Subject: Waiter robot in the form of a waitress, 120 a year

We equip family restaurants that are short of floor staff. We want a life-size waitress figure, 1,650 mm tall, that carries dishes from the kitchen to the tables. It follows the 50 mm magnetic tape and reads the 125 kHz floor tags that our sites already have. Guests should see a figure, with no controls on its front.

It carries a 15 kg tray. Our fabricator will make the tray frame to suit your fixings, which should be 800 to 1,000 mm above the floor. It must travel at 0.5 m/s or more, and stop from that speed within 150 mm on level floor with a full tray, also when the stop button is pressed or the power fails. It must stop for people and chairs ahead, and speak.

Aisles are tight: at most 720 mm wide and 900 mm long without the tray, turning round within a 1.2 m circle. Floors are tiled, mopped daily, with door ramps up to 1:12, on which it must also hold. Keep it under 60 kg. Staff must be able to push it away when it is dead.

Guests will lean on it: 200 N down on a hand or on the tray must not bend or topple it, nor may a 50 N push at shoulder height (1.2 m) topple it.

It runs on 24 V, for ten hours a charge at an average of 45 W, and recharges after such a day within eight hours.

We need 120 a year at a build cost of about 4,000 euros, with modest tooling. You have the usual suppliers for machining, sheet metal, castings, forgings, every kind of plastics moulding, printing, electronics and paint.

The designer's answer:

**What the dining room asks of it**

Three cases size the robot. The first is a guest who leans on a hand with 200 N, 428 mm ahead of the arm's upright part, while the tray is full. With half the tray's weight 270 mm ahead, one arm sees 200 × 0.428 + 73.6 × 0.27 = 105 N m. The second is a stop with a full tray, which tries to pitch the robot forward. The third is the 1:12 ramp: with about 58 kg of robot and 15 kg of dishes it pulls back with 73 × 9.81 / 12 = 60 N, and rolling adds some 14 N.

**A figure that doesn't move, on a base that does**

Moving arms would add four or more motors and serve no need in the brief, since a tray at one fixed height is enough. The head and arms are therefore rigid, with the forearms level and the tray bosses about 900 mm up.

The base could steer like a car, but then it could not turn inside 1.2 m. Two driven wheels on one axle turn it on the spot. The hand tips swing at a radius of about 540 mm, so the circle is 1.08 m.

The shell could carry the tray itself, but 3 mm plastic is a poor place for 105 N m at a shoulder. A metal skeleton takes the load and the shell only dresses it. The path is arm tube, shoulder bar, mast, waist plate, four posts and chassis plate.

**Keeping the tyres on the floor**

Castors stand ahead of and behind the axle. At the foot of a 1:12 ramp they would hold a rigidly mounted wheel 220 × 228 / 448 / 12 = 9.3 mm off the floor, and the robot would stall. Each gearmotor therefore rides on a steel swing arm that lets its wheel drop 11 mm. The spring, at 1.55 N/mm and 37 mm of compression, gives 57 N. Through levers of 224 and 140 mm that is 92 N at the tyre, and the drive's own weight makes it about 127 N.

The two tyres then carry nearly half the robot's weight, which leaves less to hold the castors down. That is why there are six castors, set as far out as they can swivel inside the base.

**Drive and brakes**

The ramp asks for 74 N, or 2.3 N m at each 127 mm wheel. A 60 W motor of 0.191 N m through 30:1 gives 5.2 N m after losses, at 100 rpm or 0.66 m/s. A 50:1 gearhead would pull harder but reach only 0.40 m/s.

A spring-applied brake of 0.1 N m on each motor's tail gives 52 N at the tyre, so the two hold 104 N against the ramp's 60. Current frees them, so a pressed stop button or a dead battery stops the robot. A release button with its own fuse, fed from behind the battery's main fuse, frees them for pushing.

The wheel's middle stands 34 mm out from the gearhead's face. The gearhead's bearings must be checked for that overhang, above all when a side push bottoms the suspension.

**The battery is also the counterweight**

The day's work is 45 W × 10 h = 450 Wh. A 20 Ah lead-acid pair holds 480 Wh and would be drained almost flat every day, which wears it out quickly. A 6 kg lithium pack would cover the hours, but the tray hangs ahead of the axle. A 1.25 m/s² stop with a full tray pitches the robot with about 41 N m about the front castors, the slight relief of the braked tyres included. With a 12 kg pack behind the axle, 53 N m holds it down, and ballast makes that 65. Six kilograms less in the pack takes away 59 N × 0.33 m = 20 N m, and every stop on the brakes would lift the rear castors. So the pack is LiFePO4, 25.6 V and 40 Ah, in a steel case.

The pack alone isn't enough. Without ballast the rear castors would lift at 1.66 m/s², while the brakes would give 1.56 and rolling drag 13 / 67 = 0.19 more. So a 6 kg steel block, 90 × 86 × 100 mm, stands on the chassis plate between the two brakes, centred on the axle. It adds 6 × 9.81 × 0.2 = 12 N m against tipping either way. Its back face also stops the battery, which needs clips on the other three sides only.

**Arms, shoulders and waist**

Each arm holds a bent 20 × 2.5 mm tube in S355. Its section modulus is 537 mm³, so 105 N m gives 196 MPa, and the 116 of a lean on the fingertips 216. Nuts welded into the tube take the tray screws, so the tray's load goes straight into steel.

The tubes are clamped in a 30 mm square aluminium shoulder bar on a 30 × 30 × 3 mm mast. The upper body drops over two dowels at the waist and is held by four M6 screws, driven straight down through the collar.

**Sixteen shells at this price**

A robot needs 16 shells, or 1,920 a year. Laminating them in fibreglass costs hand work on every one. Injection moulding needs steel tools, and one for a skirt 785 mm high can't be paid for by 120 skirts a year. Rotational moulding in PA6 suits the cost aim: the moulds are simple and eleven are enough, as left and right share theirs. Each shell comes out as a closed body, which is then drilled or routed open.

Moulded faces stray by about 0.8 mm, so the joints allow for it. Spigots that stay as moulded get 1.5 mm of glue all round, and only those at the elbow are routed to size. Skirt and base band are bonded into one shell that hangs from the waist. Four dowels guide its hem with 2 mm of play and 12 mm of height to spare.

The hatch is formed ABS. Plates are laser-cut, brackets bent, and the frame welded from 20 mm square tube, none of which needs dear tooling. The small sonar pods and wedges are printed in PA12.

**Bought parts, sensing and leads**

Gearmotors, drivers, castors, wheels, battery, sensors, screen and buttons are bought. The tape sensor hangs 24 mm above the floor on an aluminium bracket, which leaves the tape's field alone. Three ultrasonic sensors low in the base look ahead, tilted up 15 degrees to clear the floor, and one under each wrist watches the height of the tray. Screen, stop button and switches are on the back.

The stop button breaks the motor relay's coil circuit, which cuts both drivers and applies the brakes while the electronics stay alive. Motor leads run level toward the swing arm's pivot, so they only bend as the wheel moves. No two plugs on the main board have the same number of poles.

**Building and servicing it**

The chassis is built first, with the ballast screwed on from below. The skirt is lowered over the frame and screwed at the waist, then the upper body, screen and head follow. The battery goes in last, through the rear hatch. Drives slide out sideways once the skirt is off. Behind the screen lie the waist plug and the buttons' nuts.

**Check against the brief**

- Height 1,650 mm, 24 V supply and no controls on the front: met.
- Width and length: met, 638 and about 810 mm.
- Turning circle: met, 1.08 m.
- Mass under 60 kg: to be weighed. A sum of the pieces comes to 58 kg, ballast included, which leaves 2 kg for the extra sensors and the hand release.
- Tray fixing height: met, about 900 mm.
- Speed: met, 0.66 m/s at rated motor speed. The board holds it to 0.5, as at a friction of 0.3 a stop from 0.66 would take 130 × (0.66 / 0.5)² = 227 mm.
- Stopping within 150 mm: to be tested. From 0.5 m/s the sums give about 90 mm on the brakes on dry tile and 130 mm at a friction of 0.3, which leaves 20 mm, or 0.04 s, for the relay to drop out and the brakes to close. Both times must be had from the makers and added up before release.
- 1:12 ramp: holding is met by calculation, down to a friction of about 0.25 under the tyres. Climbing a freshly mopped one with a full tray is to be tested, as grip barely exceeds the pull; if it slips, the tyres need a rubber with more grip.
- 200 N on hand or tray: to be tested. The tube has a factor of about 1.5 to yield at the inside of its bend, but the shoulder clamp's 5 mm walls and the two M6 screws between bar and mast, at about 4.5 kN each, need their stresses worked out and then a load test. By calculation it doesn't topple: a lean on the hand puts 200 × 0.23 = 46 N m about the front castors, and one on the fingertips 200 × 0.285 = 57, against the 53 + 12 = 65 that hold it down. Without the ballast the fingertips would lift the rear castors. The fixing drawing for the fabricator ends the tray 460 mm ahead of the axle: at 520 nothing would be left against lifting, and a lean on its corner would put 200 × 0.52 + 73.6 × 0.27 = 124 N m on one arm. At 460 the corner still puts 200 × 0.46 + 73.6 × 0.27 = 112 N m on it, above the 105 of a lean on the hand. The fingertips govern, with 200 × 0.482 + 73.6 × 0.27 = 116 N m, and there the tube's factor falls to about 1.4.
- 50 N at the shoulder: to be tested. Backward is worst: by calculation a slow push topples it at about 76 N, but the front castors lift from 43 N and it then rocks back about 3 degrees, so a sudden push has little margin, and how far it rocks the robot must be worked out first.
- Ten hours: met in capacity, 44% of 1,024 Wh. The 45 W draw is to be measured.
- Recharge: met with a separate 29 V, 3 A charger, 17.6 Ah / 3 A = 5.9 h.
- Tape, tags and speech: provided for, to be tested on site.
- Stopping for obstacles: to be tested ahead, missed at the sides and rear. There is no bumper and no side or rear sensor. Turning, it can strike a child beside it with hand or tray, so range sensors must watch the sides and rear too; their places, beams and leads are to be worked out, so that hands and tray sweep no blind spot. The wrist sensors' faces lie 397 mm ahead of the axle and 893 mm up, so the fixing drawing must also keep a tray that ends at 460 out of their beams.
- Pushing when dead: missed with a fully empty battery or a blown main or brake fuse, as nothing then frees the brakes. Otherwise the release button does. The brakes need a hand release with a sprung handle at the back, for which room must be found.
- Daily mopping: not shown beyond grip. The charging socket has a rubber cap, but the splash ratings of the low sensors, gearmotors and brakes must be settled.
- Build cost: not costed. Pieces, bought units, assembly and each robot's share of the moulds must be priced before release. Shared moulds, laser-cut plate and bought drives serve it.

The thinnest margin against tipping forward is a 50 N push from behind at the shoulder with a full tray, 50 × 1.2 = 60 N m against 65. Next come the lean on the fingertips, with 57, and a brake stop with a full tray. The brakes give 1.43 m/s² and rolling drag adds 14 / 73 = 0.19, together 1.62 against an estimated 2.0 at which the rear castors lift. Were the robot 6 kg lighter than the sum of its pieces, they would lift at about 1.7, and the same stop would reach 1.75. Down a 1:12 ramp a 1.25 m/s² stop would lift them too, as the slope adds 0.82, so on ramps, which floor tags announce, the drivers brake at 0.8, which with the slope makes 1.62 again. The first robot must be weighed, tip-tested and, if need be, ballasted further, as far as the 60 kg limit allows.

The model below still lacks the extra sensors and the hand release. No robot goes out to a restaurant until both are in.

design.py (build123d, millimetres) builds the pieces and their assembly, and ends with product, the parts list, where each made piece names the folder of its shop programs. Part 1 of 3:

FILE: design.py
"""Restaurant waitress robot: a rigid hollow figure on a two-wheel chassis that follows magnetic tape. It faces -y; its left hand is at +x."""

import math
from bisect import bisect
from functools import cache
from itertools import accumulate

from build123d import *


# ---- The figure
HEIGHT = 1650
WALL = 3
EDGE = 6  # radius of moulded edges
BOND = 0.2  # glue line between cut or formed faces
# A moulded face strays by 0.8, so none has a close fit. Wrists and nape butt on a shoulder; at the elbow, where none fits, the spigots are routed to size.
SPIGOT_BOND, SPIGOT_STOCK = 1.5, 1  # glue line round a spigot that stays as moulded, and what is routed off one that doesn't
SLIDE = 2.5  # play where neck and arms slide into their shells; with mouldings, pilots and paint at their worst, 2.3 of it is used
FLOOR_GAP, HEM, WAIST, COLLAR, NAPE, BROW = 20, 205, 990, 1290, 1340, 1532
# Rows: height, half width, front, back, fullness (2 is an ellipse)
BAND_ROWS = [(FLOOR_GAP, 302, -314, 314, 2.1), (110, 314, -318, 318, 2.2), (HEM, 319, -314, 314, 2.3)]
SKIRT_ROWS = [(HEM, 319, -314, 314, 2.3), (270, 305, -300, 300, 2.3), (400, 271, -262, 262, 2.3), (560, 231, -216, 216, 2.3), (720, 193, -170, 170, 2.3),
              (820, 168, -140, 139, 2.4), (880, 151, -118, 115, 2.5), (940, 139, -103, 98, 2.6)]
WAISTBAND_ROWS = [(916, 136, -100, 95, 2.6), (936, 144, -108, 102, 2.6), (962, 144, -108, 101, 2.6), (WAIST, 144, -107, 100, 2.7)]  # the skirt leaves it in a crease
BODICE_ROWS = [(WAIST, 145, -108, 100, 2.7), (1030, 150, -118, 118, 2.7), (1090, 158, -138, 124, 2.7), (1150, 163, -151, 125, 2.7), (1190, 163, -132, 122, 2.7),
               (1222, 158, -109, 111, 2.6), (1244, 137, -94, 95, 2.4), (1268, 102, -80, 81, 2.2), (COLLAR, 70, -70, 70, 2)]
PUFF_ROWS = [(0, 47, -56, 46, 2.3), (28, 54, -70, 54, 2.3), (64, 57, -80, 57, 2.3), (96, 50, -74, 50, 2.3), (116, 33, -41, 34, 2.2), (125, 10, -6, 14, 2)]  # -y is toward the bodice
HAND_ROWS = [(0, 44, -40, 38, 2.3), (20, 52, -44, 40, 2.4), (46, 56, -45, 40, 2.4), (74, 50, -39, 38, 2.4), (93, 32, -23, 27, 2.3), (100, 9, -3, 10, 2)]  # from the wrist; +y is up
CAP_R, CAP_DROP = 150, 170  # the crown is a half ball; below it the cap is an egg
HEAD_Z = HEIGHT - CAP_R
FACE_R, FACE_H, FACE_Y, FACE_Z = 135, 156, -12, 1487
CHEEK_Y, FRINGE_RISE, TEMPLE_R = -60, 7, 12  # the face lies against the cap's cheek sides, under its fringe
NECK_R, NECK_FLARE_R = 52, 59
ARM_X, PUFF_Z, ELBOW_Z, FOREARM_Z, WRIST_Y, SPLAY = 208, 1138, 963, 951, -382, 2
UPPER_ARM_FROM, UPPER_ARM_TO = 988, 1152
ELBOW_R, WRIST_R, FOREARM_Y = 52, 38, -15
SHOULDER_X, SHOULDER_LEAN = 158, 9  # the flat that a puff lies on: its place at the puff's hem, and its lean
# The figure is parted at its steps and bonded
COLLAR_D, NAPE_D, SLEEVE_HEM_D, UPPER_ARM_D, FOREARM_D, WRIST_D, NECK_OPENING_D, SPIGOT = 134, 80, 79, 74, 66, 52, 60, 12  # the holes; what enters them is smaller
UPPER_ARM_SPIGOT, FOREARM_SPIGOT = (UPPER_ARM_D / 2 - BOND, SPIGOT), (FOREARM_D / 2 - BOND, 33)  # radius and length as routed
BAR_HOLE_D, PUFF_PILOT_D = 50, 43  # the shoulder bar passes the bodice freely, and its corners centre each puff
WAIST_PLAY = 0.4  # the mast's foot centres and clocks the bodice in its routed waist opening
FACE_VENT_D = 12  # in the face's back
BAND_FOOT, BAND_FLANGE_R, SKIRT_FLANGE_R, HEM_SCREW_R = (584, 610, 290), 252, 250, 268  # openings at floor and hem
# Skirt and band are one shell that hangs from the waist. Four dowels only guide its hem, which is free to come out long or short and to swell
HEM_FLOAT, HEM_PLAY, HEM_DOWEL_D, HEM_DOWEL_H, HEM_LEAD_IN = 12, 2, 18, 35, 3
HEM_HOLE_D = HEM_DOWEL_D + 2 * HEM_PLAY
HEM_SCREWS = [(HEM_SCREW_R * math.cos(math.radians(a)), HEM_SCREW_R * math.sin(math.radians(a))) for a in (45, 135, 225, 315)]
HEM_GROMMETS, HEM_GROMMET = [(0, -294), (0, 294)], (20, 2 * WALL)  # the band's leads and their plugs pass both flanges here
HEM_LOOM_R, HEM_CLIP_ANGLES = 288, (247.5, 202.5, 157.5)
WAIST_SCREWS, WAIST_WASHER, WAIST_RELIEF_D = [(x, y) for x in (85, -85) for y in (28, -28)], (6.4, 18, 1.6), 22  # they hold the skirt, under the bodice
NECK_NUT_HOLE, NECK_NUT_FLANGE, NECK_NUT_HEAD, NECK_NUT_L, NECK_NUT_THREAD = 7, 10, 1, 12, 5.5
NECK_SCREWS, NECK_VENT_Y = [(52, 0), (-52, 0)], 40  # M5 blind rivet nuts and a vent in the neck's floor
BACK_Y, SOCKET_Y, SOCKET_Z = 102, 316, 120  # flats for the control panel and the charging socket
LCD_MODULE, DISPLAY, SCREEN_MARGIN = (165, 100), (154.1, 85.9), 5  # the standard 7 inch 800 x 480 module, and the room and wall of its case round it
SCREEN_CASE = tuple(side + 2 * SCREEN_MARGIN for side in LCD_MODULE)
SCREEN_CUT = tuple(side + 1 for side in SCREEN_CASE)
SCREEN_Z, SCREEN_BEZEL, SCREEN_PITCH, SCREEN_DEEP, BEZEL_T = 1098, (188, 136), (150, 124), 30, 5
SCREEN_HEADER_AT, SCREEN_HEADER_H = -25, 6  # on the case's back
SCREEN_STRIP = (162, 12)  # tapped strips behind the screen's screws
BUTTON_Z, BUTTON_X, BUTTON_HOLE = 1200, 80, 22.3  # IEC 60947-5-1 panel holes between the shoulders: power switch, stop button and brake release
SOCKET_HOLE = 16.2  # GX16 panel hole
HATCH_TILT = 74  # square to the skirt's back
HATCH_PLACE = Location((0, 247, 450), (-HATCH_TILT, 0, 0))
HATCH_W, HATCH_H, HATCH_R, HATCH_GAP, LIP, LIP_T = 230, 380, 36, 1, 20, 4
HATCH_OUTLINE, LIP_DEPTH = (HATCH_W - 2 * HATCH_GAP, HATCH_H - 2 * HATCH_GAP, HATCH_R - HATCH_GAP), WALL + BOND
LIP_OUTLINE, LIP_WINDOW = (HATCH_W + 2 * LIP, HATCH_H + 2 * LIP, HATCH_R), (HATCH_W - 2 * LIP, HATCH_H - 2 * LIP, HATCH_R - LIP)
SPEAKER_Z, GRILLE_D, GRILLE_PITCH = 840, 5, 11
SONAR_ANGLES, SONAR_Z, SONAR_D, SONAR_L = (17, 0, -17), 55, 18, 22  # M18 x 1 bodies, low in the base band
SONAR_TILT, SONAR_HOLE_D, WEDGE_D, WEDGE_T = 15, 20, 26, 4.5  # a pair of wedges aims each one clear of the floor
POD_Y, POD_DROP, POD_D, POD_L, POD_STEM_AT, POD_STEM_D, POD_SPIGOT_D = -396, 58, 26, 47, 35, 20, 16  # a sonar under each wrist looks ahead of the hands
ARM_WAY_D, ARM_WAY_AT = 12, 22  # its plug passes the pod's stem, and its lead runs beside the tube to a socket in the upper arm's top
ARM_SOCKET_HOLE, SHOULDER_WAY_Z = 10.2, 1168  # for an M8 panel socket; the plug for it comes through bodice and puff under the bar
MIC_D, MIC_H, MIC_Z = 9.7, 4.5, 1016  # under the screen
PLUG_D = 12  # the ways for a hexagon key, in the back of each puff and of the bodice
TRAY_Y, TRAY_PITCH, BOSS_D, BOSS_L, BOSS_FLANGE_D, BOSS_FLANGE_T = -270, 120, 14, 28, 22, 4  # the tray frame is screwed to two bosses under each forearm
BOSS_YS = (TRAY_Y - TRAY_PITCH / 2, TRAY_Y + TRAY_PITCH / 2)
TUBE_NUT_D, TUBE_NUT_L, TUBE_NUT_DROP, TUBE_NUT_THREAD = 12, 23, 18, 16  # each boss is drawn against the flat face of a nut that is welded into the arm's tube

# ---- Chassis
CASTOR_D, CASTOR_W, CASTOR_H, CASTOR_PLATE, CASTOR_T, CASTOR_PITCH, CASTOR_TRAIL = 50, 20, 70, 60, 2, 48, 23
# The sprung wheels take nearly half of the weight off the castors, so three pairs stand as far out as they can swivel inside the band, clear of the tape.
CASTORS = [(side * x, y, angle) for x, y, angle in ((120, -220, 0), (217, 115, 45), (105, 228, 0)) for side in (1, -1)]  # x, y, and the turn of the top plate
CASTOR_SEATS, CASTOR_PAD = [Location((x, y), angle) for x, y, angle in CASTORS], 68
CASTOR_SCREWS = [tuple((seat * Pos(i * CASTOR_PITCH / 2, j * CASTOR_PITCH / 2)).position)[:2] for seat in CASTOR_SEATS for i in (1, -1) for j in (1, -1)]
PLATE_R, PLATE_T, PLATE_Z = 282, 8, CASTOR_H
PLATE_TOP = PLATE_Z + PLATE_T
MOTOR_WELL, WHEEL_WELL = (74, 200, -46, 46), (180, PLATE_R + 20, -86, 70)  # x from, x to, y from, y to; open to the rim, so that a drive comes out sideways
BRAKE_WELL = (45, 80, -28, 28)
THICK, THIN, SHEET = 6, 2, 3  # plate, thin sheet and stout sheet
DECK_R, DECK_TOP = PLATE_R, HEM - WALL - HEM_FLOAT
DECK_Z = DECK_TOP - SHEET
FRAME_WAY, BATTERY_WAY, DECK_WINDOW = (-114, 114, -98, 98), (-97, 97, 0, 233), (-105, 105, -225, -128)
PILLARS, PILLAR_D, PILLAR_THREAD = [(140, -170), (-140, -170), (175, 160), (-175, 160)], 16, 16
DECK_GROMMETS, DECK_GROMMET = [(134, -90), (-134, -90), (135, 178)], (20, SHEET)  # hole, panel
PLATE_GROMMET = (20, PLATE_T)
CLEAR = {3: 3.4, 4: 4.5, 5: 5.5, 6: 6.6}  # ISO 273 clearance holes
HEAD_BORE_D = 11  # counterbore for an M6 cap screw
PITCH = {3: 0.5, 4: 0.7, 5: 0.8, 6: 1}

# ---- Drive units
WHEEL_D, WHEEL_W, TRACK, RIM_D, WEB_T = 127, 36, 440, 104, 5
AXLE_Z = WHEEL_D / 2
GEAR_X, GEAR_SQUARE, GEAR_L, MOTOR_L, GEAR_PCD, GEAR_PILOT_D, SHAFT_DROP = 186, 80, 46, 57, 94, 34, 13  # face of an 80 mm parallel-shaft gearhead
GEAR_BOLTS = [(i * GEAR_PCD / 8 ** 0.5, SHAFT_DROP + j * GEAR_PCD / 8 ** 0.5) for i in (1, -1) for j in (1, -1)]
SHAFT_D, SHAFT_L, SHAFT_COLLAR_D, SHAFT_COLLAR_L, KEY_B, KEY_L, KEY_AT, KEY_SUNK = 15, 36, 18, 8, 5, 20, 21, 3  # DIN 6885 key
MOTOR_NM, MOTOR_RPM, RATIO, GEAR_YIELD = 0.191, 3000, 30, 0.9
BRAKE_NM, BRAKE_D, BRAKE_L = 0.1, 44, 32  # on the motor's tail: springs apply it, current frees it; a stronger one would only lock the wheels
HUB_D, HUB_FLANGE_D, HUB_FLANGE_FROM, HUB_FLANGE_TO, HUB_PILOT_D, HUB_PCD, HUB_KEYWAY = 32, 62, 14, 24, 28, 46, 9.8
HUB_L = HUB_FLANGE_TO + WEB_T
END_CAP_D = 24
SWING_X, PIVOT_Y, PIVOT_Z, PIVOT_BOSS_R = GEAR_X + THICK / 2, -140, 36, 16  # the pivot hangs as low as the shell, so that braking takes little load off the wheel
SWING_DROP, SWING_RISE = 4.5, 4  # degrees: the wheel drops 11 and rises 9.7; the foot of a 1:12 ramp asks 9.5, and its crest 7
PIN_D, PIN_PLAY, PIN_HEAD_D, PIN_HEAD_T, CLIP_D, CLIP_T = 8, 0.03, 12, 3, 6, 0.7  # DIN 6799 groove
BUSH_D, BUSH_L, BUSH_FLANGE_D, BUSH_FLANGE_T, SLEEVE_D, SLEEVE_L = 12, 12, 16, 2, 20, 60
FORK_PLAY = 0.8  # end play of the bushes between the fork's ears, which stay as bent
FORK_W, FORK_L, FORK_EAR_R, FORK_PITCH = SLEEVE_L + 2 * BUSH_FLANGE_T + FORK_PLAY, 60, 12, (34, 42)
PIN_GRIP = FORK_W + 2 * SHEET + 0.5
TAB_Z, TAB_W, TAB_FROM, TAB_LAP, TAB_SLOT = PLATE_TOP + 19.5, 24, 46, 55, (12, 24)
TAB_PAD, SEAT_D, SEAT_DEEP = 40, 33, 2  # the spring's foot stands in this seat, and swings 5 fore and aft with it
SPRING_Y, SPRING_D, SPRING_WIRE, SPRING_COILS, SPRING_FREE, SPRING_FITTED = 84, 32, 2.5, 10, 97, 60  # 127 N at the tyre, and 89 N at the foot of that ramp
SPRING_Z = TAB_Z + THICK - SEAT_DEEP
GUIDE_FOOT_D, GUIDE_D, GUIDE_SPIGOT_D, GUIDE_HEAD_D, GUIDE_HEAD_T, GUIDE_SHOULDER, GUIDE_THREAD = 11, 16, 26, 34, 4, 39.8, 16
GUIDE_L = SPRING_Z + SPRING_FITTED + GUIDE_HEAD_T - PLATE_TOP

# ---- Frame
POST, POST_WALL, POST_X, POST_Y = 20, 2, 92, 60
POSTS = [(POST_X, POST_Y), (-POST_X, POST_Y), (-POST_X, -POST_Y), (POST_X, -POST_Y)]
FOOT_FROM, FOOT_TO, FOOT_HOLES, VENT_D = -12, 32, [(23, 0), (0, 23)], 8
POST_FROM, WAIST_PLATE_Z = PLATE_TOP + THICK, WAIST - WALL - THICK
WAIST_PLATE = (216, 152, 16)
TOP_DECK_Z, TOP_DECK_W, TOP_GROMMET_X, TOP_GROMMET = 468, 220, 88, (25, 19, SHEET)  # hole, bore, panel
SPEAKER_PLATE_H, SPEAKER_CUT, SPEAKER_PITCH = 100, 73, 63
BAR, BAR_Z, BAR_END, BAR_SOCKET, BAR_SLIT, BAR_SCREW_X, PINCH_X = 30, 1185, 234, 26, 2, 22, ARM_X + 17
BAR_TOP = BAR_Z + BAR
WAIST_PLATE_TOP = WAIST_PLATE_Z + THICK
MAST, MAST_WALL, MAST_FROM, MAST_TO, MAST_HEAD = 30, 3, WAIST_PLATE_TOP + THICK, BAR_Z - THICK, (64, 42)
MAST_FOOT, MAST_PITCH, MAST_LOOM_WAY = (88, 100, 10), (66, 76), (50, 20)  # the foot lies steel on steel, inside the shells' waist openings
WAIST_OPENING = (MAST_FOOT[0] + 2 * WAIST_PLAY, MAST_FOOT[1] + 2 * WAIST_PLAY, MAST_FOOT[2] + WAIST_PLAY)
DOWEL_D, DOWEL_L, DOWEL_PLAY, FLOOR_STRIP = 8, 20, 0.2, (22, 160)
NECK_BORE, NECK_PIN_PLAY, NECK_PIN_L, NECK_PIN_LEAD_IN, NECK_GROOVE_D, NECK_GROOVE_W = 12, 0.2, 26, 1.5, 10, 6.5
TUBE_D, TUBE_WALL, TUBE_BEND_R, TUBE_PLAY = 20, 2.5, 40, 0.4
TUBE_DROP, TUBE_REACH = BAR_Z + BAR_SOCKET - FOREARM_Z, 410

# ---- Supply, controls and sensors
BATTERY, BATTERY_Y, POLE_X, POLE_Y = (153, 181, 240), 135.5, 60, 76  # the pack stands behind the axle, against the tray's load
HANDLE, HANDLE_BAR, HANDLE_WELL = (110, 36), 8, (112, 60, 9)  # its handle folds into the lid
BATTERY_TOP = PLATE_TOP + BATTERY[2]
BATTERY_PLAY = 2  # on each side of the pack
BALLAST, BALLAST_LEAD_IN, BALLAST_PITCH = (90, 2 * BATTERY_Y - BATTERY[1] - 2 * BATTERY_PLAY, 100), 8, (60, 50)  # 6 kg, centred on the axle; its back stops the battery
CLIP_X, CLIP_W, CLIP_LEG, CLIP_HOLE, CLIP_FLARE, CLIP_FLARE_ANGLE = 22, 30, 26, 17, 12, 30
COVER_L, COVER_W, COVER_H, ROD_X, ROD_Y, ROD_L = 190, 80, 18, 85, 125, 280
DRIVER_X, DRIVER_Y, DRIVER_PITCH = 195, -30, 86
DRIVER_PLUGS = {"supply": (-22, 29, 12), "motor": (-22, 10, 16), "hall": (-22, -9, 14), "signal": (-22, -28, 16)}  # x, y, length
RAIL_X, RAIL_Y, RAIL_L, RAIL_PITCH, RAIL_W, RAIL_H = 168, 79, 116, 80, 35, 7.5  # IEC 60715 top-hat rail
MODULES = {"brake fuse": (27, 6), "ground": (40, 20), "relay": (63, 26), "breaker": (85, 18), "fuse": (103, 18), "control fuse": (115, 6), "charging fuse": (121, 6), "diode": (129, 10)}  # y, width
MODULE_L, MODULE_H, POWER_ROW, CONTROL_ROW = 80, 48, 27, 36  # the rows of terminals, from the rail
BOARD, BOARD_R, BOARD_T, BOARD_HOLES, STANDOFF = (130, 100), 3, 1.6, [(x, y) for x in (60, -60) for y in (45, -45)], 10
TOP_DECK_TOP = TOP_DECK_Z + SHEET
BOARD_Z = TOP_DECK_TOP + STANDOFF
PLUG_H, PLUG_PITCH = 10, 2.5  # JST XH
# No two of the board's plugs have the same number of poles, so none fits another's header.
PLUG_NAMES = {2: "Two-pole plug", 3: "Three-pole plug", 4: "Four-pole plug", 6: "Six-pole plug", 7: "Seven-pole plug", 8: "Eight-pole plug", 10: "Ten-pole plug", 14: "Fourteen-pole plug"}
PLUGS = {"speaker": (2, -8, 43, 0), "tag reader": (3, 57, -19, 90), "supply": (4, 57, 22, 90), "left driver": (8, 57, 0, 90), "right driver": (6, -57, 22, 90),
         "band": (7, -57, -8, 90), "tape sensor": (10, 30, -43, 0), "waist": (14, 30, 43, 0)}  # poles, x, y, angle
COUPLINGS = {"waist": (16, 0, 40), "band": (6, -125, 165), "charger": (4, -125, 190)}  # poles, x, y of the latching sockets where the body parts
DECK_COUPLINGS = ("band", "charger")
COUPLING_PITCH, COUPLING_W, COUPLING_FLANGE, COUPLING_DEEP, COUPLING_MOUTH, COUPLING_TOP = 3, 10, 2, 14, 12, 24
SMALL_PITCH, SMALL_PLUG_W, SMALL_PLUG_H, SMALL_PLUG_SUNK, SMALL_PLUG_GRIP, SONAR_POLES, SCREEN_POLES = 2, 4.5, 7, 5, 0.06, 4, 8  # JST PH, at the sonars and the screen
HANGER_W, HANGER_FLANGE, HANGER_FROM, HANGER_TO, HANGER_Z = 100, 24, -158, -40, 46
TAPE_SENSOR, TAPE_Y, TAG_READER, TAG_Y, SENSOR_PITCH, LEAD_HOLE_D = (160, 24, 22), -142, (76, 60, 18), -72, 56, 14
SENSOR_LEADS = [(0, TAPE_Y), (0, TAG_Y)]
HANGER_SCREWS = [(x * (HANGER_W + HANGER_FLANGE + 2) / 2, y) for x in (1, -1) for y in (HANGER_FROM + 38, HANGER_TO - 14)]
TIE_Z = (600, 740, 915)


def faired(rows):
    """A smooth skin through the rows: gives the point at a share of its length and an angle round it."""
    at = [0, *accumulate(math.hypot(b[0] - a[0], max(abs(v - u) for u, v in zip(a[1:4], b[1:4]))) for a, b in zip(rows, rows[1:]))]
    steps = [b - a for a, b in zip(at, at[1:])]
    rates = [[(v - u) / h for u, v in zip(a, b)] for a, b, h in zip(rows, rows[1:], steps)]
    slopes = [[(p * k + q * h) / (h + k) for p, q in zip(a, b)] for a, b, h, k in zip(rates, rates[1:], steps, steps[1:])]
    slopes = [[2 * r - s for r, s in zip(rates[0], slopes[0])], *slopes, [2 * r - s for r, s in zip(rates[-1], slopes[-1])]]

    def point(share, angle):
        k = min(max(bisect(at, share * at[-1]) - 1, 0), len(steps) - 1)
        h, t = steps[k], (share * at[-1] - at[k]) / steps[k]
        z, half, front, back, n = ((1 + 2 * t) * (1 - t) ** 2 * a + t * (1 - t) ** 2 * h * p + t * t * (3 - 2 * t) * b + t * t * (t - 1) * h * q
                                   for a, b, p, q in zip(rows[k], rows[k + 1], slopes[k], slopes[k + 1]))
        c, s = math.cos(angle), math.sin(angle)
        full = (abs(c) ** n + abs(s) ** n) ** (-1 / n)
        return Vector(half * full * c, (back + front) / 2 + (back - front) / 2 * full * s, z)

    return point


def skin_at(point, z, angle, depth=0, share=0.5):
    """The point at height z that lies depth under a faired skin, and the way out there."""
    def under(s):
        out = (point(s, angle + 1e-3) - point(s, angle - 1e-3)).cross(point(s + 1e-3, angle) - point(s - 1e-3, angle)).normalized()
        return point(s, angle) - out * depth, out

    last, (spot, out) = (share - 0.02, under(share - 0.02)[0].Z), under(share)
    while abs(spot.Z - z) > 1e-3:
        last, share = (share, spot.Z), share + (z - spot.Z) * (share - last[0]) / (spot.Z - last[1])
        spot, out = under(share)
    return Vector(spot.X, spot.Y, z), out


def lofted(rows, depth, count):
    """The solid through the rows, or the room that lies depth under its skin."""
    point, low, high, rings = faired(rows), rows[0][0], rows[-1][0], []
    for share in (k / (count - 1) for k in range(count)):
        z = low + depth + (point(share, 0).Z - low) * (1 - 2 * depth / (high - low))
        ring = [skin_at(point, z, math.tau * (j + 1.5) / 28, depth, share)[0] for j in range(28)]
        rings.append(Wire([Edge.make_spline(ring, periodic=True, parameters=list(range(29)))]))
    return Solid.make_loft(rings)


def rims(part):
    return part.edges().filter_by(lambda edge: edge.is_closed).sort_by(Axis.Z)


def turned_body(corners, depth):
    """A closed body about z from its outline (r, z, radius of that corner), or the room that lies depth under its skin."""
    with BuildPart() as body:
        with BuildSketch(Plane.XZ) as section:
            Polygon(*[(r, z) for r, z, _ in corners], *[(-r, z) for r, z, _ in corners[::-1]], align=None)
            for r, z, radius in corners:
                fillet(section.vertices().filter_by(lambda v: math.hypot(abs(v.X) - r, v.Y - z) < 0.01), radius)
            if depth:
                offset(amount=-depth)
            split(bisect_by=Plane.YZ)
        revolve(axis=Axis.Z)
    return body.part


def shoulder_plane(side, depth=0):
    lean = math.radians(SHOULDER_LEAN)
    return Plane((side * SHOULDER_X, 0, PUFF_Z), (0, 1, 0), (side * math.cos(lean), 0, math.sin(lean))).offset(-depth)


# ---- The moulded bodies: each gives the outside, or with a depth the room inside its wall.

@cache
def band_body(depth=0):
    with BuildPart() as body:
        add(lofted(BAND_ROWS, depth, 6))
        fillet(rims(body), EDGE - depth)
        split(bisect_by=Plane.XZ.offset(depth - SOCKET_Y))
    return body.part


@cache
def skirt_body(depth=0):
    with BuildPart() as waistband:
        add(lofted(WAISTBAND_ROWS, depth, 10))
        fillet(rims(waistband)[-1], EDGE - depth)
    with BuildPart() as body:
        add(lofted(SKIRT_ROWS, depth, 24))
        fillet(rims(body)[0], EDGE - depth)
        mirror(waistband.part, about=Plane.YZ)
    return body.part


@cache
def bodice_body(depth=0):
    with BuildPart() as body:
        add(lofted(BODICE_ROWS, depth, 24))
        fillet(rims(body)[0], EDGE - depth)
        split(bisect_by=Plane.XZ.offset(depth - BACK_Y))
        for side in (1, -1):
            split(bisect_by=shoulder_plane(side, depth), keep=Keep.BOTTOM)
    return body.part


PUFF_PLACE = Location((ARM_X, 0, PUFF_Z), (0, 0, -90))


@cache
def puff_body(depth=0):
    with BuildPart() as body:
        add(lofted(PUFF_ROWS, depth, 16))
        fillet(rims(body)[0], EDGE - depth)
        split(bisect_by=Plane(PUFF_PLACE.inverse() * shoulder_plane(1, -depth).location))
    return body.part


@cache
def hand_body(depth=0):
    with BuildPart() as body:
        add(lofted(HAND_ROWS, depth, 16))
        fillet(rims(body)[0], EDGE - depth)
    return body.part


def face_seat(y, z, depth):
    """What lies ahead of the cheek sides and under the fringe, seen from the side about a centre at y, z, and grown by depth."""
    reach = 2 * CAP_R
    with BuildSketch() as seat:
        with Locations((CHEEK_Y - y, BROW - z)):
            Polygon((0, 0), (-reach, reach * math.tan(math.radians(FRINGE_RISE))), (-reach, -reach), (0, -reach), align=None)
        fillet(seat.vertices().sort_by_distance((CHEEK_Y - y, BROW - z))[0], TEMPLE_R)
        if depth:
            offset(amount=depth)
    return Plane.YZ * seat.sketch


@cache
def cap_body(depth=0):
    with BuildPart() as body:
        with BuildSketch(Plane.YZ):
            with BuildLine():
                CenterArc((0, 0), CAP_R - depth, 0, 90)
                EllipticalCenterArc((0, 0), CAP_R - depth, CAP_DROP - depth, start_angle=270, arc_size=90)
                Line((0, CAP_R - depth), (0, depth - CAP_DROP))
            make_face()
        revolve(axis=Axis.Z)
        split(bisect_by=Plane.XY.offset(NAPE - HEAD_Z + depth))
        extrude(face_seat(0, HEAD_Z, depth), amount=2 * CAP_R, both=True, mode=Mode.SUBTRACT)
        fillet(body.edges(Select.LAST).filter_by(lambda edge: edge.geom_type != GeomType.LINE and edge.center().Y < CHEEK_Y + EDGE), EDGE - depth)
    return body.part


@cache
def face_body(depth=0):
    with BuildPart() as body:
        with BuildSketch(Plane.YZ):
            Ellipse(FACE_R - depth, FACE_H - depth)
            split(bisect_by=Plane.YZ)
        revolve(axis=Axis.Z)
        extrude(face_seat(FACE_Y, FACE_Z, -depth), amount=2 * FACE_R, both=True, mode=Mode.INTERSECT)
        fillet(body.edges().filter_by(GeomType.LINE, reverse=True), EDGE - depth)
    return body.part


@cache
def neck_body(depth=0):
    collar, nape, foot, spigot = COLLAR - BAR_TOP, NAPE - BAR_TOP, COLLAR_D / 2 - SLIDE, NAPE_D / 2 - SPIGOT_BOND
    return turned_body([(foot, 0, EDGE), (foot, collar + 1, EDGE), (NECK_FLARE_R, collar + 9, 25), (NECK_R, nape, EDGE), (spigot, nape, 0.5), (spigot, nape + SPIGOT, EDGE)], depth)


@cache
def upper_arm_body(depth=0):
    return turned_body([(UPPER_ARM_SPIGOT[0] + SPIGOT_STOCK, 0, EDGE), (SLEEVE_HEM_D / 2 - SLIDE, UPPER_ARM_TO - UPPER_ARM_FROM, EDGE)], depth)


@cache
def forearm_body(depth=0):
    length, root, spigot = FOREARM_Y - WRIST_Y, FOREARM_SPIGOT[0] + SPIGOT_STOCK, WRIST_D / 2 - SPIGOT_BOND
    return turned_body([(root, 0, EDGE), (root, 45, 500), (WRIST_R, length - 90, 2000), (WRIST_R, length, EDGE), (spigot, length, 0.5), (spigot, length + SPIGOT, EDGE)], depth)


@cache
def elbow_body(depth=0):
    with BuildPart() as body:
        Sphere(ELBOW_R - depth, rotation=(0, 0, 90))
    return body.part


# ---- The shells

def facing(origin, way, across=None):
    return Plane(origin, x_dir=across, z_dir=way).location


def on_skin(body, start, way):
    """Where a line from inside leaves a body, facing out of it."""
    point, out = max(body.find_intersection_points(Axis(start, way)), key=lambda hit: Vector(hit[0]).dot(Vector(way)))
    return facing(point, out)


def on_back(x, z, y=BACK_Y):
    return facing((x, y, z), (0, 1, 0), (-1, 0, 0))


def grid(width, height):
    return [(i * width / 2, j * height / 2) for i in (1, -1) for j in (1, -1)]


@cache
def shell_holes(name):
    """The holes that are drilled or sawn in a shell: place (facing out), diameter, depth."""
    up, down = (lambda x, y, z: facing((x, y, z), (0, 0, 1))), (lambda x, y, z: facing((x, y, z), (0, 0, -1)))
    through, bar_z = WALL + 2, BAR_Z + BAR / 2
    hem = [*[(x, y, HEM_HOLE_D) for x, y in HEM_SCREWS], *[(x, y, HEM_GROMMET[0]) for x, y in HEM_GROMMETS]]
    if name == "base band":
        sonars = [on_skin(band_body(), (0, 0, SONAR_Z), (math.sin(math.radians(a)), -math.cos(math.radians(a)), 0)) for a in SONAR_ANGLES]
        return [*[(place, SONAR_HOLE_D, through) for place in sonars], (on_back(0, SOCKET_Z, SOCKET_Y), SOCKET_HOLE, through), *[(up(x, y, HEM), d, through) for x, y, d in hem]]
    if name == "skirt":
        grille = [(0, 0), *[(k * GRILLE_PITCH * math.cos(math.tau * j / 6 / k), k * GRILLE_PITCH * math.sin(math.tau * j / 6 / k)) for k in (1, 2, 3) for j in range(6 * k)]]
        mouth = on_skin(skirt_body(), (0, 0, SPEAKER_Z), (0, 1, 0))
        return [*[(up(x, y, WAIST), CLEAR[6], through) for x, y in WAIST_SCREWS], *[(down(x, y, HEM), d, through) for x, y, d in hem],
                *[(mouth * Pos(x, y), GRILLE_D, 4 * WALL) for x, y in grille]]
    if name == "bodice":
        ways = [(0, bar_z, BAR_HOLE_D), (-ARM_WAY_AT, SHOULDER_WAY_Z, LEAD_HOLE_D)]
        shoulders = [(facing(on_skin(bodice_body(), (0, y, z), (side, 0, 0)).position, (side, 0, 0)), d, 4 * WALL) for side in (1, -1) for y, z, d in ways]
        return [*[(down(x, y, WAIST), WAIST_RELIEF_D, through) for x, y in WAIST_SCREWS], *shoulders,
                *[(on_back(x, bar_z), PLUG_D, through) for x, _ in NECK_SCREWS], (on_back(0, MIC_Z), MIC_D + 0.1, through),
                *[(on_back(x, BUTTON_Z), BUTTON_HOLE, through) for x in (BUTTON_X, 0, -BUTTON_X)], *[(on_back(x, SCREEN_Z + z), CLEAR[4], through) for x, z in grid(*SCREEN_PITCH)]]
    if name.endswith("puff"):
        back = -1 if name == "left puff" else 1
        key = on_skin(puff_body(), (0, PINCH_X - ARM_X, bar_z - PUFF_Z), (back, 0, 0))
        ways = [(0, bar_z, PUFF_PILOT_D), (-back * ARM_WAY_AT, SHOULDER_WAY_Z, LEAD_HOLE_D)]
        return [(key, PLUG_D, through), (down(0, 0, 0), SLEEVE_HEM_D, through),
                *[(facing(on_skin(puff_body(), (x, 0, z - PUFF_Z), (0, -1, 0)).position, (0, -1, 0)), d, 4 * WALL) for x, z, d in ways]]
    if name == "cap":
        return [(down(0, 0, NAPE - HEAD_Z), NAPE_D, through)]
    if name == "face":
        return [(facing((0, CHEEK_Y - FACE_Y, -FACE_H / 3), (0, 1, 0)), FACE_VENT_D, through)]
    if name == "neck":
        return [(up(0, 0, NAPE + SPIGOT - BAR_TOP), NECK_OPENING_D, through), (down(0, NECK_VENT_Y, 0), LEAD_HOLE_D, through), *[(down(x, y, 0), NECK_NUT_HOLE, through) for x, y in NECK_SCREWS]]
    if name == "upper arm":
        top = UPPER_ARM_TO - UPPER_ARM_FROM
        return [(up(0, 0, top), TUBE_D + TUBE_PLAY, through), (up(0, -ARM_WAY_AT, top), ARM_SOCKET_HOLE, through), (down(0, 0, 0), WRIST_D, through)]
    if name == "elbow":
        return [(up(0, 0, ELBOW_R), UPPER_ARM_D, ELBOW_R - 20), (facing((0, -ELBOW_R, FOREARM_Z - ELBOW_Z), (0, -1, 0)), FOREARM_D, ELBOW_R - 10)]
    if name == "forearm":
        seats = [*[(y, BOSS_D) for y in BOSS_YS], (POD_Y + POD_STEM_AT, POD_SPIGOT_D)]
        return [(up(0, 0, FOREARM_Y - WRIST_Y + SPIGOT), TUBE_D + TUBE_PLAY, through), (down(0, 0, 0), WRIST_D, through),
                *[(facing((0, -WRIST_R, FOREARM_Y - y), (0, -1, 0)), d + 2 * BOND, 3 * WALL) for y, d in seats]]
    if name == "hand":
        return [(down(0, 0, 0), WRIST_D, through)]
    across, along = (HATCH_W - LIP) / 2, HATCH_H / 2 - HATCH_R - 10  # hatch and hatch lip
    screws = [on_skin(hatch_skin(0), (x, y, -100), (0, 0, 1)) for x in (across, -across) for y in (along, 0, -along)]
    return [(place, CLEAR[4] if name == "hatch" else 5, WALL + LIP_T + 2) for place in screws]


HOLE_LEAD = 4  # a drill starts this far above the skin


def drills(name):
    return [place * Pos(0, 0, -depth) * Solid.make_cylinder(d / 2, depth + HOLE_LEAD) for place, d, depth in shell_holes(name)]


def moulding(body, name):
    """A closed moulding with its round holes."""
    with BuildPart() as shell:
        add(body())
        add(body(WALL), mode=Mode.SUBTRACT)
        add(drills(name), mode=Mode.SUBTRACT)
    return shell.part


def make_base_band():
    with BuildPart() as band:
        add(moulding(band_body, "base band"))
        with BuildSketch(Plane.XY.offset(FLOOR_GAP)):
            RectangleRounded(*BAND_FOOT)
        extrude(amount=2 * WALL, both=True, mode=Mode.SUBTRACT)
        with Locations((0, 0, HEM)):
            Cylinder(BAND_FLANGE_R, 4 * WALL, mode=Mode.SUBTRACT)
    return band.part


def make_skirt():
    with BuildPart() as skirt:
        add(moulding(skirt_body, "skirt"))
        with Locations((0, 0, HEM)):
            Cylinder(SKIRT_FLANGE_R, 4 * WALL, mode=Mode.SUBTRACT)
        with Locations((0, 0, WAIST)):
            Cylinder(COLLAR_D / 2, 4 * WALL, mode=Mode.SUBTRACT)
        with BuildSketch(Plane(HATCH_PLACE)):
            RectangleRounded(HATCH_W, HATCH_H, HATCH_R)
        extrude(amount=60, both=True, mode=Mode.SUBTRACT)
    return skirt.part


@cache
def hatch_skin(depth):
    """The skirt's body, depth under its skin, as the hatch lies on it."""
    return lofted(SKIRT_ROWS, depth, 24).transform_shape(Plane(HATCH_PLACE).forward_transform)


def make_hatch():
    with BuildPart() as hatch:
        with BuildSketch():
            RectangleRounded(*HATCH_OUTLINE)
        extrude(amount=80, both=True)
        add(hatch_skin(0), mode=Mode.INTERSECT)
        add(hatch_skin(WALL), mode=Mode.SUBTRACT)
        add(drills("hatch"), mode=Mode.SUBTRACT)
    return hatch.part


def make_hatch_lip():
    with BuildPart() as lip:
        with BuildSketch():
            RectangleRounded(*LIP_OUTLINE)
            RectangleRounded(*LIP_WINDOW, mode=Mode.SUBTRACT)
        extrude(amount=80, both=True)
        add(hatch_skin(LIP_DEPTH), mode=Mode.INTERSECT)
        add(hatch_skin(LIP_DEPTH + LIP_T), mode=Mode.SUBTRACT)
        add(drills("hatch lip"), mode=Mode.SUBTRACT)
    return lip.part


def make_bodice():
    with BuildPart() as bodice:
        add(moulding(bodice_body, "bodice"))
        with Locations((0, 0, COLLAR)):
            Cylinder(COLLAR_D / 2, 8 * WALL, mode=Mode.SUBTRACT)
        with BuildSketch(Plane.XY.offset(WAIST)):
            RectangleRounded(*WAIST_OPENING)
        extrude(amount=2 * WALL, both=True, mode=Mode.SUBTRACT)
        with BuildSketch(Plane(on_back(0, SCREEN_Z))):
            RectangleRounded(*SCREEN_CUT, EDGE)
        extrude(amount=2 * WALL, both=True, mode=Mode.SUBTRACT)
    return bodice.part


def make_left_puff():
    return moulding(puff_body, "left puff")


def make_right_puff():
    return moulding(puff_body, "right puff")


def make_cap():
    return moulding(cap_body, "cap")


def make_face_shell():
    return moulding(face_body, "face")


def make_neck():
    return moulding(neck_body, "neck")


def limb(body, name, radius, length):
    """A moulding whose end is routed to size for the elbow's hole."""
    with BuildPart() as shell:
        add(moulding(body, name))
        with BuildSketch():
            Circle(ELBOW_R)
            Circle(radius, mode=Mode.SUBTRACT)
        extrude(amount=length, mode=Mode.SUBTRACT)
    return shell.part


def make_upper_arm():
    return limb(upper_arm_body, "upper arm", *UPPER_ARM_SPIGOT)


def make_elbow():
    return moulding(elbow_body, "elbow")


def make_forearm():
    return limb(forearm_body, "forearm", *FOREARM_SPIGOT)


def make_hand():
    return moulding(hand_body, "hand")


def make_sonar_pod():
    """From the sonar's seat; its stem is bonded into the forearm."""
    shoulder, bore = POD_DROP - WRIST_R, POD_STEM_AT + ARM_WAY_D / 2 + 1
    with BuildPart() as pod:
        with BuildSketch(Plane.XZ):
            Circle(POD_D / 2)
        extrude(amount=-POD_L)
        fillet(pod.edges().sort_by(Axis.Y)[-1], WALL)
        with Locations((0, POD_STEM_AT, 0)):
            Cylinder(POD_STEM_D / 2, shoulder, align=UP)
            Cylinder(POD_SPIGOT_D / 2, shoulder + 2 * WALL, align=UP)
            chamfer(pod.edges().sort_by(Axis.Z)[-1], 0.5)
            Cylinder(ARM_WAY_D / 2, POD_DROP, align=UP, mode=Mode.SUBTRACT)
        with BuildSketch(Plane.XZ):
            Circle(SONAR_D / 2 + BOND)
        extrude(amount=-bore, mode=Mode.SUBTRACT)
        chamfer(pod.edges().group_by(Axis.Y)[0].sort_by(SortBy.RADIUS)[0], 0.5)
    return pod.part


def make_sonar_wedge():
    with BuildPart() as wedge:
        Cylinder(WEDGE_D / 2, 2 * WEDGE_T, align=UP)
        Hole(SONAR_D / 2 + BOND)
        split(bisect_by=Plane(Location((0, 0, WEDGE_T), (SONAR_TILT, 0, 0))), keep=Keep.BOTTOM)
    return wedge.part


# ---- Chassis

UP, DOWN = (Align.CENTER, Align.CENTER, Align.MIN), (Align.CENTER, Align.CENTER, Align.MAX)
CLINCH = {3: (4.2, 6.3, 1.5), 4: (5.4, 7.9, 2), 6: (8.7, 11, 4)}  # shank, body, height


def window(x0, x1, y0, y1):
    with BuildSketch() as rectangle:
        with Locations(((x0 + x1) / 2, (y0 + y1) / 2)):
            Rectangle(x1 - x0, y1 - y0)
    return rectangle.sketch


def holes(spots, d):
    with BuildSketch() as rounds:
        with Locations(*spots):
            Circle(d / 2)
    return rounds.sketch


def turned(outline):
    """A solid about z from its half section (r, z)."""
    with BuildPart() as part:
        with BuildSketch(Plane.XZ):
            Polygon(*outline, align=None)
        revolve(axis=Axis.Z)
    return part.part


def bent(line, t):
    """The section of a sheet t thick along this middle line, bent at an inner radius of t."""
    legs = [(Vector(b) - Vector(a)).normalized().rotate(Axis.Z, 90) * t / 2 for a, b in zip(line, line[1:])]
    shifts = [legs[0], *((p + q) / (1 + p.normalized().dot(q.normalized())) for p, q in zip(legs, legs[1:])), legs[-1]]
    with BuildSketch() as section:
        Polygon(*[Vector(p) - s for p, s in zip(line, shifts)], *[Vector(p) + s for p, s in zip(line, shifts)][::-1], align=None)
        for corner, shift, before, after in zip(line[1:], shifts[1:], legs, legs[1:]):
            inward = shift if before.cross(after).Z > 0 else -shift
            fillet(section.vertices().sort_by_distance(Vector(corner) + inward)[0], t)
            fillet(section.vertices().sort_by_distance(Vector(corner) - inward)[0], 2 * t)
    return section.sketch


def post_place(k):
    return Location((*POSTS[k], PLATE_TOP), (0, 0, 90 * k))


BATTERY_END, BATTERY_SIDE = BATTERY[1] / 2 + BATTERY_PLAY, BATTERY[0] / 2 + BATTERY_PLAY
CLIP_PLACES = [*[Location((x, BATTERY_Y + BATTERY_END, PLATE_TOP), (0, 0, 90)) for x in (CLIP_X, -CLIP_X)],  # the ballast stands at the front
               *[Location((side * BATTERY_SIDE, BATTERY_Y + 45, PLATE_TOP), (0, 0, 90 - 90 * side)) for side in (1, -1)]]
CLIP_SCREWS = [tuple((place * Pos(CLIP_HOLE, 0)).position)[:2] for place in CLIP_PLACES]
FOOT_SCREWS = [tuple((post_place(k) * Pos(*hole)).position)[:2] for k in range(4) for hole in FOOT_HOLES]
FORK_SCREWS = [(side * SWING_X + x, PIVOT_Y + y) for side in (1, -1) for x, y in grid(*FORK_PITCH)]
GUIDES, RODS = [(SWING_X, SPRING_Y), (-SWING_X, SPRING_Y)], [(ROD_X, ROD_Y), (-ROD_X, ROD_Y)]
BALLAST_SCREWS = grid(*BALLAST_PITCH)
PLATE_TAPPED = {6: [*CASTOR_SCREWS, *FOOT_SCREWS, *RODS], 5: [*FORK_SCREWS, *CLIP_SCREWS, *HANGER_SCREWS]}


def plate_outline():
    with BuildSketch() as plate:
        with BuildSketch(mode=Mode.PRIVATE) as wells:
            for well in (BRAKE_WELL, MOTOR_WELL, WHEEL_WELL):
                add(window(*well))
            fillet(wells.vertices(), 6)
            mirror(about=Plane.YZ)
        Circle(PLATE_R)
        add(wells.sketch, mode=Mode.SUBTRACT)
        fillet(plate.vertices().filter_by(lambda v: v.Y and math.hypot(v.X, v.Y) > PLATE_R - 1), 6)
        with Locations(*CASTOR_SEATS):
            RectangleRounded(CASTOR_PAD, CASTOR_PAD, 8)
        add(holes(SENSOR_LEADS, PLATE_GROMMET[0]), mode=Mode.SUBTRACT)
        add(holes(PILLARS + GUIDES + BALLAST_SCREWS, CLEAR[6]), mode=Mode.SUBTRACT)
    return plate.sketch


def make_chassis_plate():
    with BuildPart() as plate:
        extrude(plate_outline(), amount=PLATE_T)
        for d, spots in PLATE_TAPPED.items():
            with Locations(*spots):
                Hole(d / 2)
    return plate.part


def make_ballast():
    """Its sloped edge leads the battery in."""
    with BuildPart() as ballast:
        Box(*BALLAST, align=UP)
        chamfer(ballast.edges().group_by(Axis.Z)[-1].sort_by(Axis.Y)[-1], BALLAST_LEAD_IN)
        with Locations(*BALLAST_SCREWS):
            Cylinder(3, PILLAR_THREAD, align=UP, mode=Mode.SUBTRACT)  # M6, screwed from under the plate
            Cylinder(2.5, PILLAR_THREAD + 4, align=UP, mode=Mode.SUBTRACT)
    return ballast.part


def make_pillar():
    length = DECK_Z - PLATE_TOP
    with BuildPart() as pillar:
        Cylinder(PILLAR_D / 2, length, align=UP)
        chamfer(pillar.edges().filter_by(GeomType.CIRCLE), 0.5)
        with Locations(facing((0, 0, length), (0, 0, 1)), facing((0, 0, 0), (0, 0, -1))):
            Cylinder(3, PILLAR_THREAD, align=DOWN, mode=Mode.SUBTRACT)  # M6
            Cylinder(2.5, PILLAR_THREAD + 4, align=DOWN, mode=Mode.SUBTRACT)
    return pillar.part


DRIVER_SCREWS = [(side * DRIVER_X, DRIVER_Y + way * DRIVER_PITCH / 2) for side in (1, -1) for way in (1, -1)]
RAIL_SCREWS = [(RAIL_X, RAIL_Y + way * RAIL_PITCH / 2) for way in (1, -1)]


def coupling_length(name):
    return COUPLINGS[name][0] / 2 * COUPLING_PITCH + 4


def coupling_ears(name):
    return [(way * (coupling_length(name) + 11) / 2, 0) for way in (1, -1)]


COUPLING_SCREWS = {name: [(x + ear, y) for ear, _ in coupling_ears(name)] for name, (_, x, y) in COUPLINGS.items()}
DECK_SOCKET_SCREWS = [spot for name in DECK_COUPLINGS for spot in COUPLING_SCREWS[name]]


def coupling_cut(name):
    with BuildSketch() as cut:
        with Locations(COUPLINGS[name][1:]):
            Rectangle(coupling_length(name) + 0.5, COUPLING_W + 0.5)
    return cut.sketch

def deck_outline():
    """The middle deck; its rim carries the dowels that guide the shell."""
    with BuildSketch() as deck:
        with BuildSketch(mode=Mode.PRIVATE) as ways:
            for way in (FRAME_WAY, BATTERY_WAY, DECK_WINDOW):
                add(window(*way))
            fillet(ways.vertices(), 8)
        Circle(DECK_R)
        add(ways.sketch, mode=Mode.SUBTRACT)
        for name in DECK_COUPLINGS:
            add(coupling_cut(name), mode=Mode.SUBTRACT)
        for spots, d in ((PILLARS, CLEAR[6]), (DECK_GROMMETS, DECK_GROMMET[0]), (HEM_SCREWS, CLINCH[6][0]), (DRIVER_SCREWS + RAIL_SCREWS, CLINCH[4][0]),
                         (DECK_SOCKET_SCREWS, CLINCH[3][0])):
            add(holes(spots, d), mode=Mode.SUBTRACT)
    return deck.sketch


def make_deck():
    with BuildPart() as deck:
        extrude(deck_outline(), amount=SHEET)
    return deck.part


def make_hem_dowel():
    """It stands on the deck, through the flanges of band and skirt."""
    with BuildPart() as dowel:
        Cylinder(HEM_DOWEL_D / 2, HEM_DOWEL_H, align=UP)
        chamfer(rims(dowel)[-1], HEM_LEAD_IN)
        Hole(CLEAR[6] / 2)
    return dowel.part


CLIP_TIP = (THIN / 2 + CLIP_FLARE * math.sin(math.radians(CLIP_FLARE_ANGLE)), CLIP_LEG + CLIP_FLARE * math.cos(math.radians(CLIP_FLARE_ANGLE)))
CLIP_LINE = [(CLIP_LEG, THIN / 2), (THIN / 2, THIN / 2), (THIN / 2, CLIP_LEG), CLIP_TIP]


def make_battery_clip():
    """Its flared tip leads the battery in."""
    with BuildPart() as clip:
        extrude(Plane.XZ * bent(CLIP_LINE, THIN), amount=CLIP_W / 2, both=True)
        with Locations((CLIP_HOLE, 0)):
            Hole(CLEAR[5] / 2)
    return clip.part


def channel_line(width, height, t):
    return [(-(width - t) / 2, height), (-(width - t) / 2, t / 2), ((width - t) / 2, t / 2), ((width - t) / 2, height)]


COVER_LINE = channel_line(COVER_W, COVER_H, SHEET)


def make_battery_cover():
    with BuildPart() as cover:
        extrude(Plane.YZ * bent(COVER_LINE, SHEET), amount=COVER_L / 2, both=True)
        with GridLocations(2 * ROD_X, 0, 2, 1):
            Hole(CLEAR[6] / 2)
    return cover.part


HANGER_TOP = PLATE_Z - HANGER_Z - THIN / 2
HANGER_LINE = [(-HANGER_W / 2 - HANGER_FLANGE, HANGER_TOP), *channel_line(HANGER_W, HANGER_TOP, THIN), (HANGER_W / 2 + HANGER_FLANGE, HANGER_TOP)]
SENSOR_SCREWS = [(x * SENSOR_PITCH / 2, y) for y in (TAPE_Y, TAG_Y) for x in (1, -1)]
SENSOR_SLOT = 12  # the sensors are centred on the tape in these slots


def hanger_floor_holes():
    with BuildSketch() as cuts:
        add(holes(SENSOR_LEADS, LEAD_HOLE_D))
        with Locations(*SENSOR_SCREWS):
            SlotOverall(SENSOR_SLOT, CLEAR[4])
    return cuts.sketch


def make_sensor_hanger():
    with BuildPart() as hanger:
        extrude(Plane.XZ.offset(-HANGER_TO) * bent(HANGER_LINE, THIN), amount=HANGER_TO - HANGER_FROM, dir=(0, -1, 0))
        with BuildSketch():
            add(holes(HANGER_SCREWS, CLEAR[5]))
            add(hanger_floor_holes())
        extrude(amount=PLATE_Z, mode=Mode.SUBTRACT)
    return hanger.part


# ---- Drive units. A swing arm lies in its own x (rearward) and y (up), about its pivot.

AXLE = (-PIVOT_Y, AXLE_Z - PIVOT_Z)
WELD_PLAY = 0.2


def swing_arm_outline():
    half, middle, tab = GEAR_SQUARE / 2 + 4, AXLE[1] + SHAFT_DROP, TAB_Z - PIVOT_Z
    front, rear, tail = AXLE[0] - half, AXLE[0] + half, TAB_LAP + 7 - PIVOT_Y
    with BuildSketch() as arm:
        Polygon((0, 3 - PIVOT_BOSS_R), (rear, middle - half), (rear, tab - 22), (tail, tab - 8), (tail, tab + THICK + 8), (rear, middle + half), (front, middle + half),
                (front - 30, PIVOT_BOSS_R + 6), (0, PIVOT_BOSS_R - 3), align=None)  # its neck passes under the chassis plate
        fillet(arm.vertices().filter_by(lambda v: v.X > 0), 6)
        Circle(PIVOT_BOSS_R)
        Circle((SLEEVE_D + WELD_PLAY) / 2, mode=Mode.SUBTRACT)
        add(window(TAB_LAP - PIVOT_Y, tail + 1, tab, tab + THICK + WELD_PLAY), mode=Mode.SUBTRACT)  # the spring tab is cross-lapped here
        with Locations(AXLE):
            Circle((GEAR_PILOT_D + 0.2) / 2, mode=Mode.SUBTRACT)
            with Locations(*GEAR_BOLTS):
                Circle(CLEAR[6] / 2, mode=Mode.SUBTRACT)
    return arm.sketch


def make_swing_arm():
    with BuildPart() as arm:
        extrude(swing_arm_outline(), amount=THICK)
    return arm.part


def spring_tab_outline():
    with BuildSketch() as tab:
        Rectangle(TAB_PAD, TAB_PAD)
        add(window(-TAB_W / 2, TAB_W / 2, TAB_FROM - SPRING_Y, 0))
        fillet(tab.vertices(), 3)
        add(window(-(THICK + WELD_PLAY) / 2, (THICK + WELD_PLAY) / 2, TAB_FROM - SPRING_Y - 1, TAB_LAP - SPRING_Y), mode=Mode.SUBTRACT)
        SlotOverall(TAB_SLOT[1], TAB_SLOT[0], rotation=90, mode=Mode.SUBTRACT)
    return tab.sketch


def make_spring_tab():
    with BuildPart() as tab:
        extrude(spring_tab_outline(), amount=THICK)
        with Locations((0, 0, THICK)):
            Cylinder(SEAT_D / 2, SEAT_DEEP, align=DOWN, mode=Mode.SUBTRACT)
    return tab.part


def make_pivot_sleeve():
    with BuildPart() as sleeve:
        Cylinder(SLEEVE_D / 2, SLEEVE_L)
        Hole(BUSH_D / 2)  # H7 for the two bushes
        chamfer(sleeve.edges().filter_by(GeomType.CIRCLE), 0.5)
    return sleeve.part


FORK_EYE = PLATE_Z - PIVOT_Z
FORK_LINE = channel_line(FORK_W + 2 * SHEET, FORK_EYE + FORK_EAR_R, SHEET)


def make_pivot_fork():
    with BuildPart() as fork:
        extrude(Plane.XZ * bent(FORK_LINE, SHEET), amount=FORK_L / 2, both=True)
        fillet(fork.edges().filter_by(Axis.X).group_by(Axis.Z)[-1], FORK_EAR_R)
        with Locations(*grid(*FORK_PITCH)):
            Hole(CLEAR[5] / 2)
        with Locations(facing((0, 0, FORK_EYE), (1, 0, 0))):
            Hole(PIN_D / 2)  # reamed in line after bending
    return fork.part


PIN_L, PIN_GROOVE = PIN_GRIP + 4, CLIP_T + 0.1


def make_pivot_pin():
    with BuildPart() as pin:
        Cylinder(PIN_HEAD_D / 2, PIN_HEAD_T, align=DOWN)
        Cylinder((PIN_D - PIN_PLAY) / 2, PIN_L, align=UP)
        chamfer([rims(pin)[0], rims(pin)[-1]], 0.6)
        with BuildSketch(Plane.XY.offset(PIN_GRIP)):
            Circle(PIN_D)
            Circle(CLIP_D / 2, mode=Mode.SUBTRACT)
        extrude(amount=PIN_GROOVE, mode=Mode.SUBTRACT)
    return pin.part


def make_spring_guide():
    """Its head seats and centres the spring; its shoulder stops the wheel's rise."""
    with BuildPart() as guide:
        Cylinder(GUIDE_FOOT_D / 2, GUIDE_SHOULDER, align=UP)
        with Locations((0, 0, GUIDE_L)):
            Cylinder(GUIDE_D / 2, GUIDE_L - GUIDE_SHOULDER, align=DOWN)
            Cylinder(GUIDE_SPIGOT_D / 2, 2 * GUIDE_HEAD_T, align=DOWN)
            Cylinder(GUIDE_HEAD_D / 2, GUIDE_HEAD_T, align=DOWN)
        chamfer([rims(guide)[0], rims(guide)[-1]], 0.5)
        Cylinder(3, GUIDE_THREAD, align=UP, mode=Mode.SUBTRACT)  # M6, screwed from under the plate
        Cylinder(2.5, GUIDE_THREAD + 4, align=UP, mode=Mode.SUBTRACT)
    return guide.part


def make_suspension_spring():
    with BuildPart() as spring:
        Cylinder(SPRING_D / 2, SPRING_FITTED, align=UP)
        Hole(SPRING_D / 2 - SPRING_WIRE)
    return spring.part


HUB_SCREWS = [(HUB_PCD / 2 * math.cos(math.radians(a)), HUB_PCD / 2 * math.sin(math.radians(a))) for a in (45, 135, 225, 315)]
HUB_PILOT_PLAY = 0.05


def make_wheel_hub():
    with BuildPart() as hub:
        Cylinder(HUB_D / 2, HUB_FLANGE_FROM, align=UP)
        with Locations((0, 0, HUB_FLANGE_FROM)):
            Cylinder(HUB_FLANGE_D / 2, HUB_FLANGE_TO - HUB_FLANGE_FROM, align=UP)
        with Locations((0, 0, HUB_FLANGE_TO)):
            Cylinder((HUB_PILOT_D - HUB_PILOT_PLAY) / 2, WEB_T, align=UP)
        Hole(SHAFT_D / 2)  # H7
        chamfer(rims(hub).filter_by(lambda edge: edge.center().Z < 0.1 or edge.center().Z > HUB_L - 0.1 or edge.radius > HUB_PCD / 2), 0.5)
        Box(HUB_KEYWAY, KEY_B, HUB_L, align=(Align.MIN, Align.CENTER, Align.MIN), mode=Mode.SUBTRACT)  # DIN 6885 keyway
        with Locations(*HUB_SCREWS):
            Hole(2.5)  # M5
    return hub.part


def end_cap_outline():
    with BuildSketch() as cap:
        Circle(END_CAP_D / 2)
        Circle(CLEAR[5] / 2, mode=Mode.SUBTRACT)
    return cap.sketch


def make_end_cap():
    with BuildPart() as cap:
        extrude(end_cap_outline(), amount=SHEET)
    return cap.part


# ---- Frame: one weldment from the chassis to the waist, and the mast, which lifts off with the upper body

def make_post():
    with BuildPart() as post:
        with BuildSketch():
            RectangleRounded(POST, POST, 2 * POST_WALL)
            RectangleRounded(POST - 2 * POST_WALL, POST - 2 * POST_WALL, POST_WALL, mode=Mode.SUBTRACT)
        extrude(amount=WAIST_PLATE_Z - POST_FROM)
    return post.part


def make_mast():
    with BuildPart() as mast:
        with BuildSketch():
            RectangleRounded(MAST, MAST, 2 * MAST_WALL)
            RectangleRounded(MAST - 2 * MAST_WALL, MAST - 2 * MAST_WALL, MAST_WALL, mode=Mode.SUBTRACT)
        extrude(amount=MAST_TO - MAST_FROM)
    return mast.part


def post_foot_outline():
    with BuildSketch() as foot:
        Polygon((FOOT_FROM, FOOT_FROM), (FOOT_TO, FOOT_FROM), (FOOT_TO, -FOOT_FROM), (-FOOT_FROM, FOOT_TO), (FOOT_FROM, FOOT_TO), align=None)
        fillet(foot.vertices(), 4)
        Circle(VENT_D / 2, mode=Mode.SUBTRACT)
        add(holes(FOOT_HOLES, CLEAR[6]), mode=Mode.SUBTRACT)
    return foot.sketch


def make_post_foot():
    with BuildPart() as foot:
        extrude(post_foot_outline(), amount=THICK)
    return foot.part


def top_deck_outline():
    with BuildSketch() as deck:
        RectangleRounded(TOP_DECK_W, 2 * POST_Y + POST, 3)
        with Locations(*POSTS):
            Rectangle(POST + WELD_PLAY, POST + WELD_PLAY, mode=Mode.SUBTRACT)
        add(holes([(TOP_GROMMET_X, 0), (-TOP_GROMMET_X, 0)], TOP_GROMMET[0]), mode=Mode.SUBTRACT)
    return deck.sketch


def make_top_deck():
    with BuildPart() as deck:
        extrude(top_deck_outline(), amount=SHEET)
        with Locations(*BOARD_HOLES):
            Hole(1.5)  # M3
    return deck.part


def speaker_plate_outline():
    with BuildSketch() as plate:
        RectangleRounded(2 * POST_X + POST / 2, SPEAKER_PLATE_H, 3)
        Circle(SPEAKER_CUT / 2, mode=Mode.SUBTRACT)
    return plate.sketch


def make_speaker_plate():
    with BuildPart() as plate:
        extrude(speaker_plate_outline(), amount=SHEET)
        with GridLocations(SPEAKER_PITCH, SPEAKER_PITCH, 2, 2):
            Hole(1.5)  # M3
    return plate.part


MAST_SCREWS, MAST_DOWELS = grid(*MAST_PITCH), [(way * MAST_PITCH[0] / 2, 0) for way in (1, -1)]
WAIST_TAPPED = {6: WAIST_SCREWS + MAST_SCREWS, 3: COUPLING_SCREWS["waist"]}


def waist_plate_outline():
    with BuildSketch() as plate:
        RectangleRounded(*WAIST_PLATE)
        add(coupling_cut("waist"), mode=Mode.SUBTRACT)
    return plate.sketch


def make_waist_plate():
    with BuildPart() as plate:
        extrude(waist_plate_outline(), amount=THICK)
        for d, spots in WAIST_TAPPED.items():
            with Locations(*spots):
                Hole(d / 2)
        with Locations(*MAST_DOWELS):
            Hole(DOWEL_D / 2)  # H7
    return plate.part


def mast_foot_outline():
    with BuildSketch() as foot:
        RectangleRounded(*MAST_FOOT)
        with Locations((0, MAST_FOOT[1] / 2)):
            RectangleRounded(MAST_LOOM_WAY[0], 2 * MAST_LOOM_WAY[1], 4, mode=Mode.SUBTRACT)
        Circle(VENT_D / 2, mode=Mode.SUBTRACT)
        add(holes(MAST_SCREWS, CLEAR[6]), mode=Mode.SUBTRACT)
    return foot.sketch
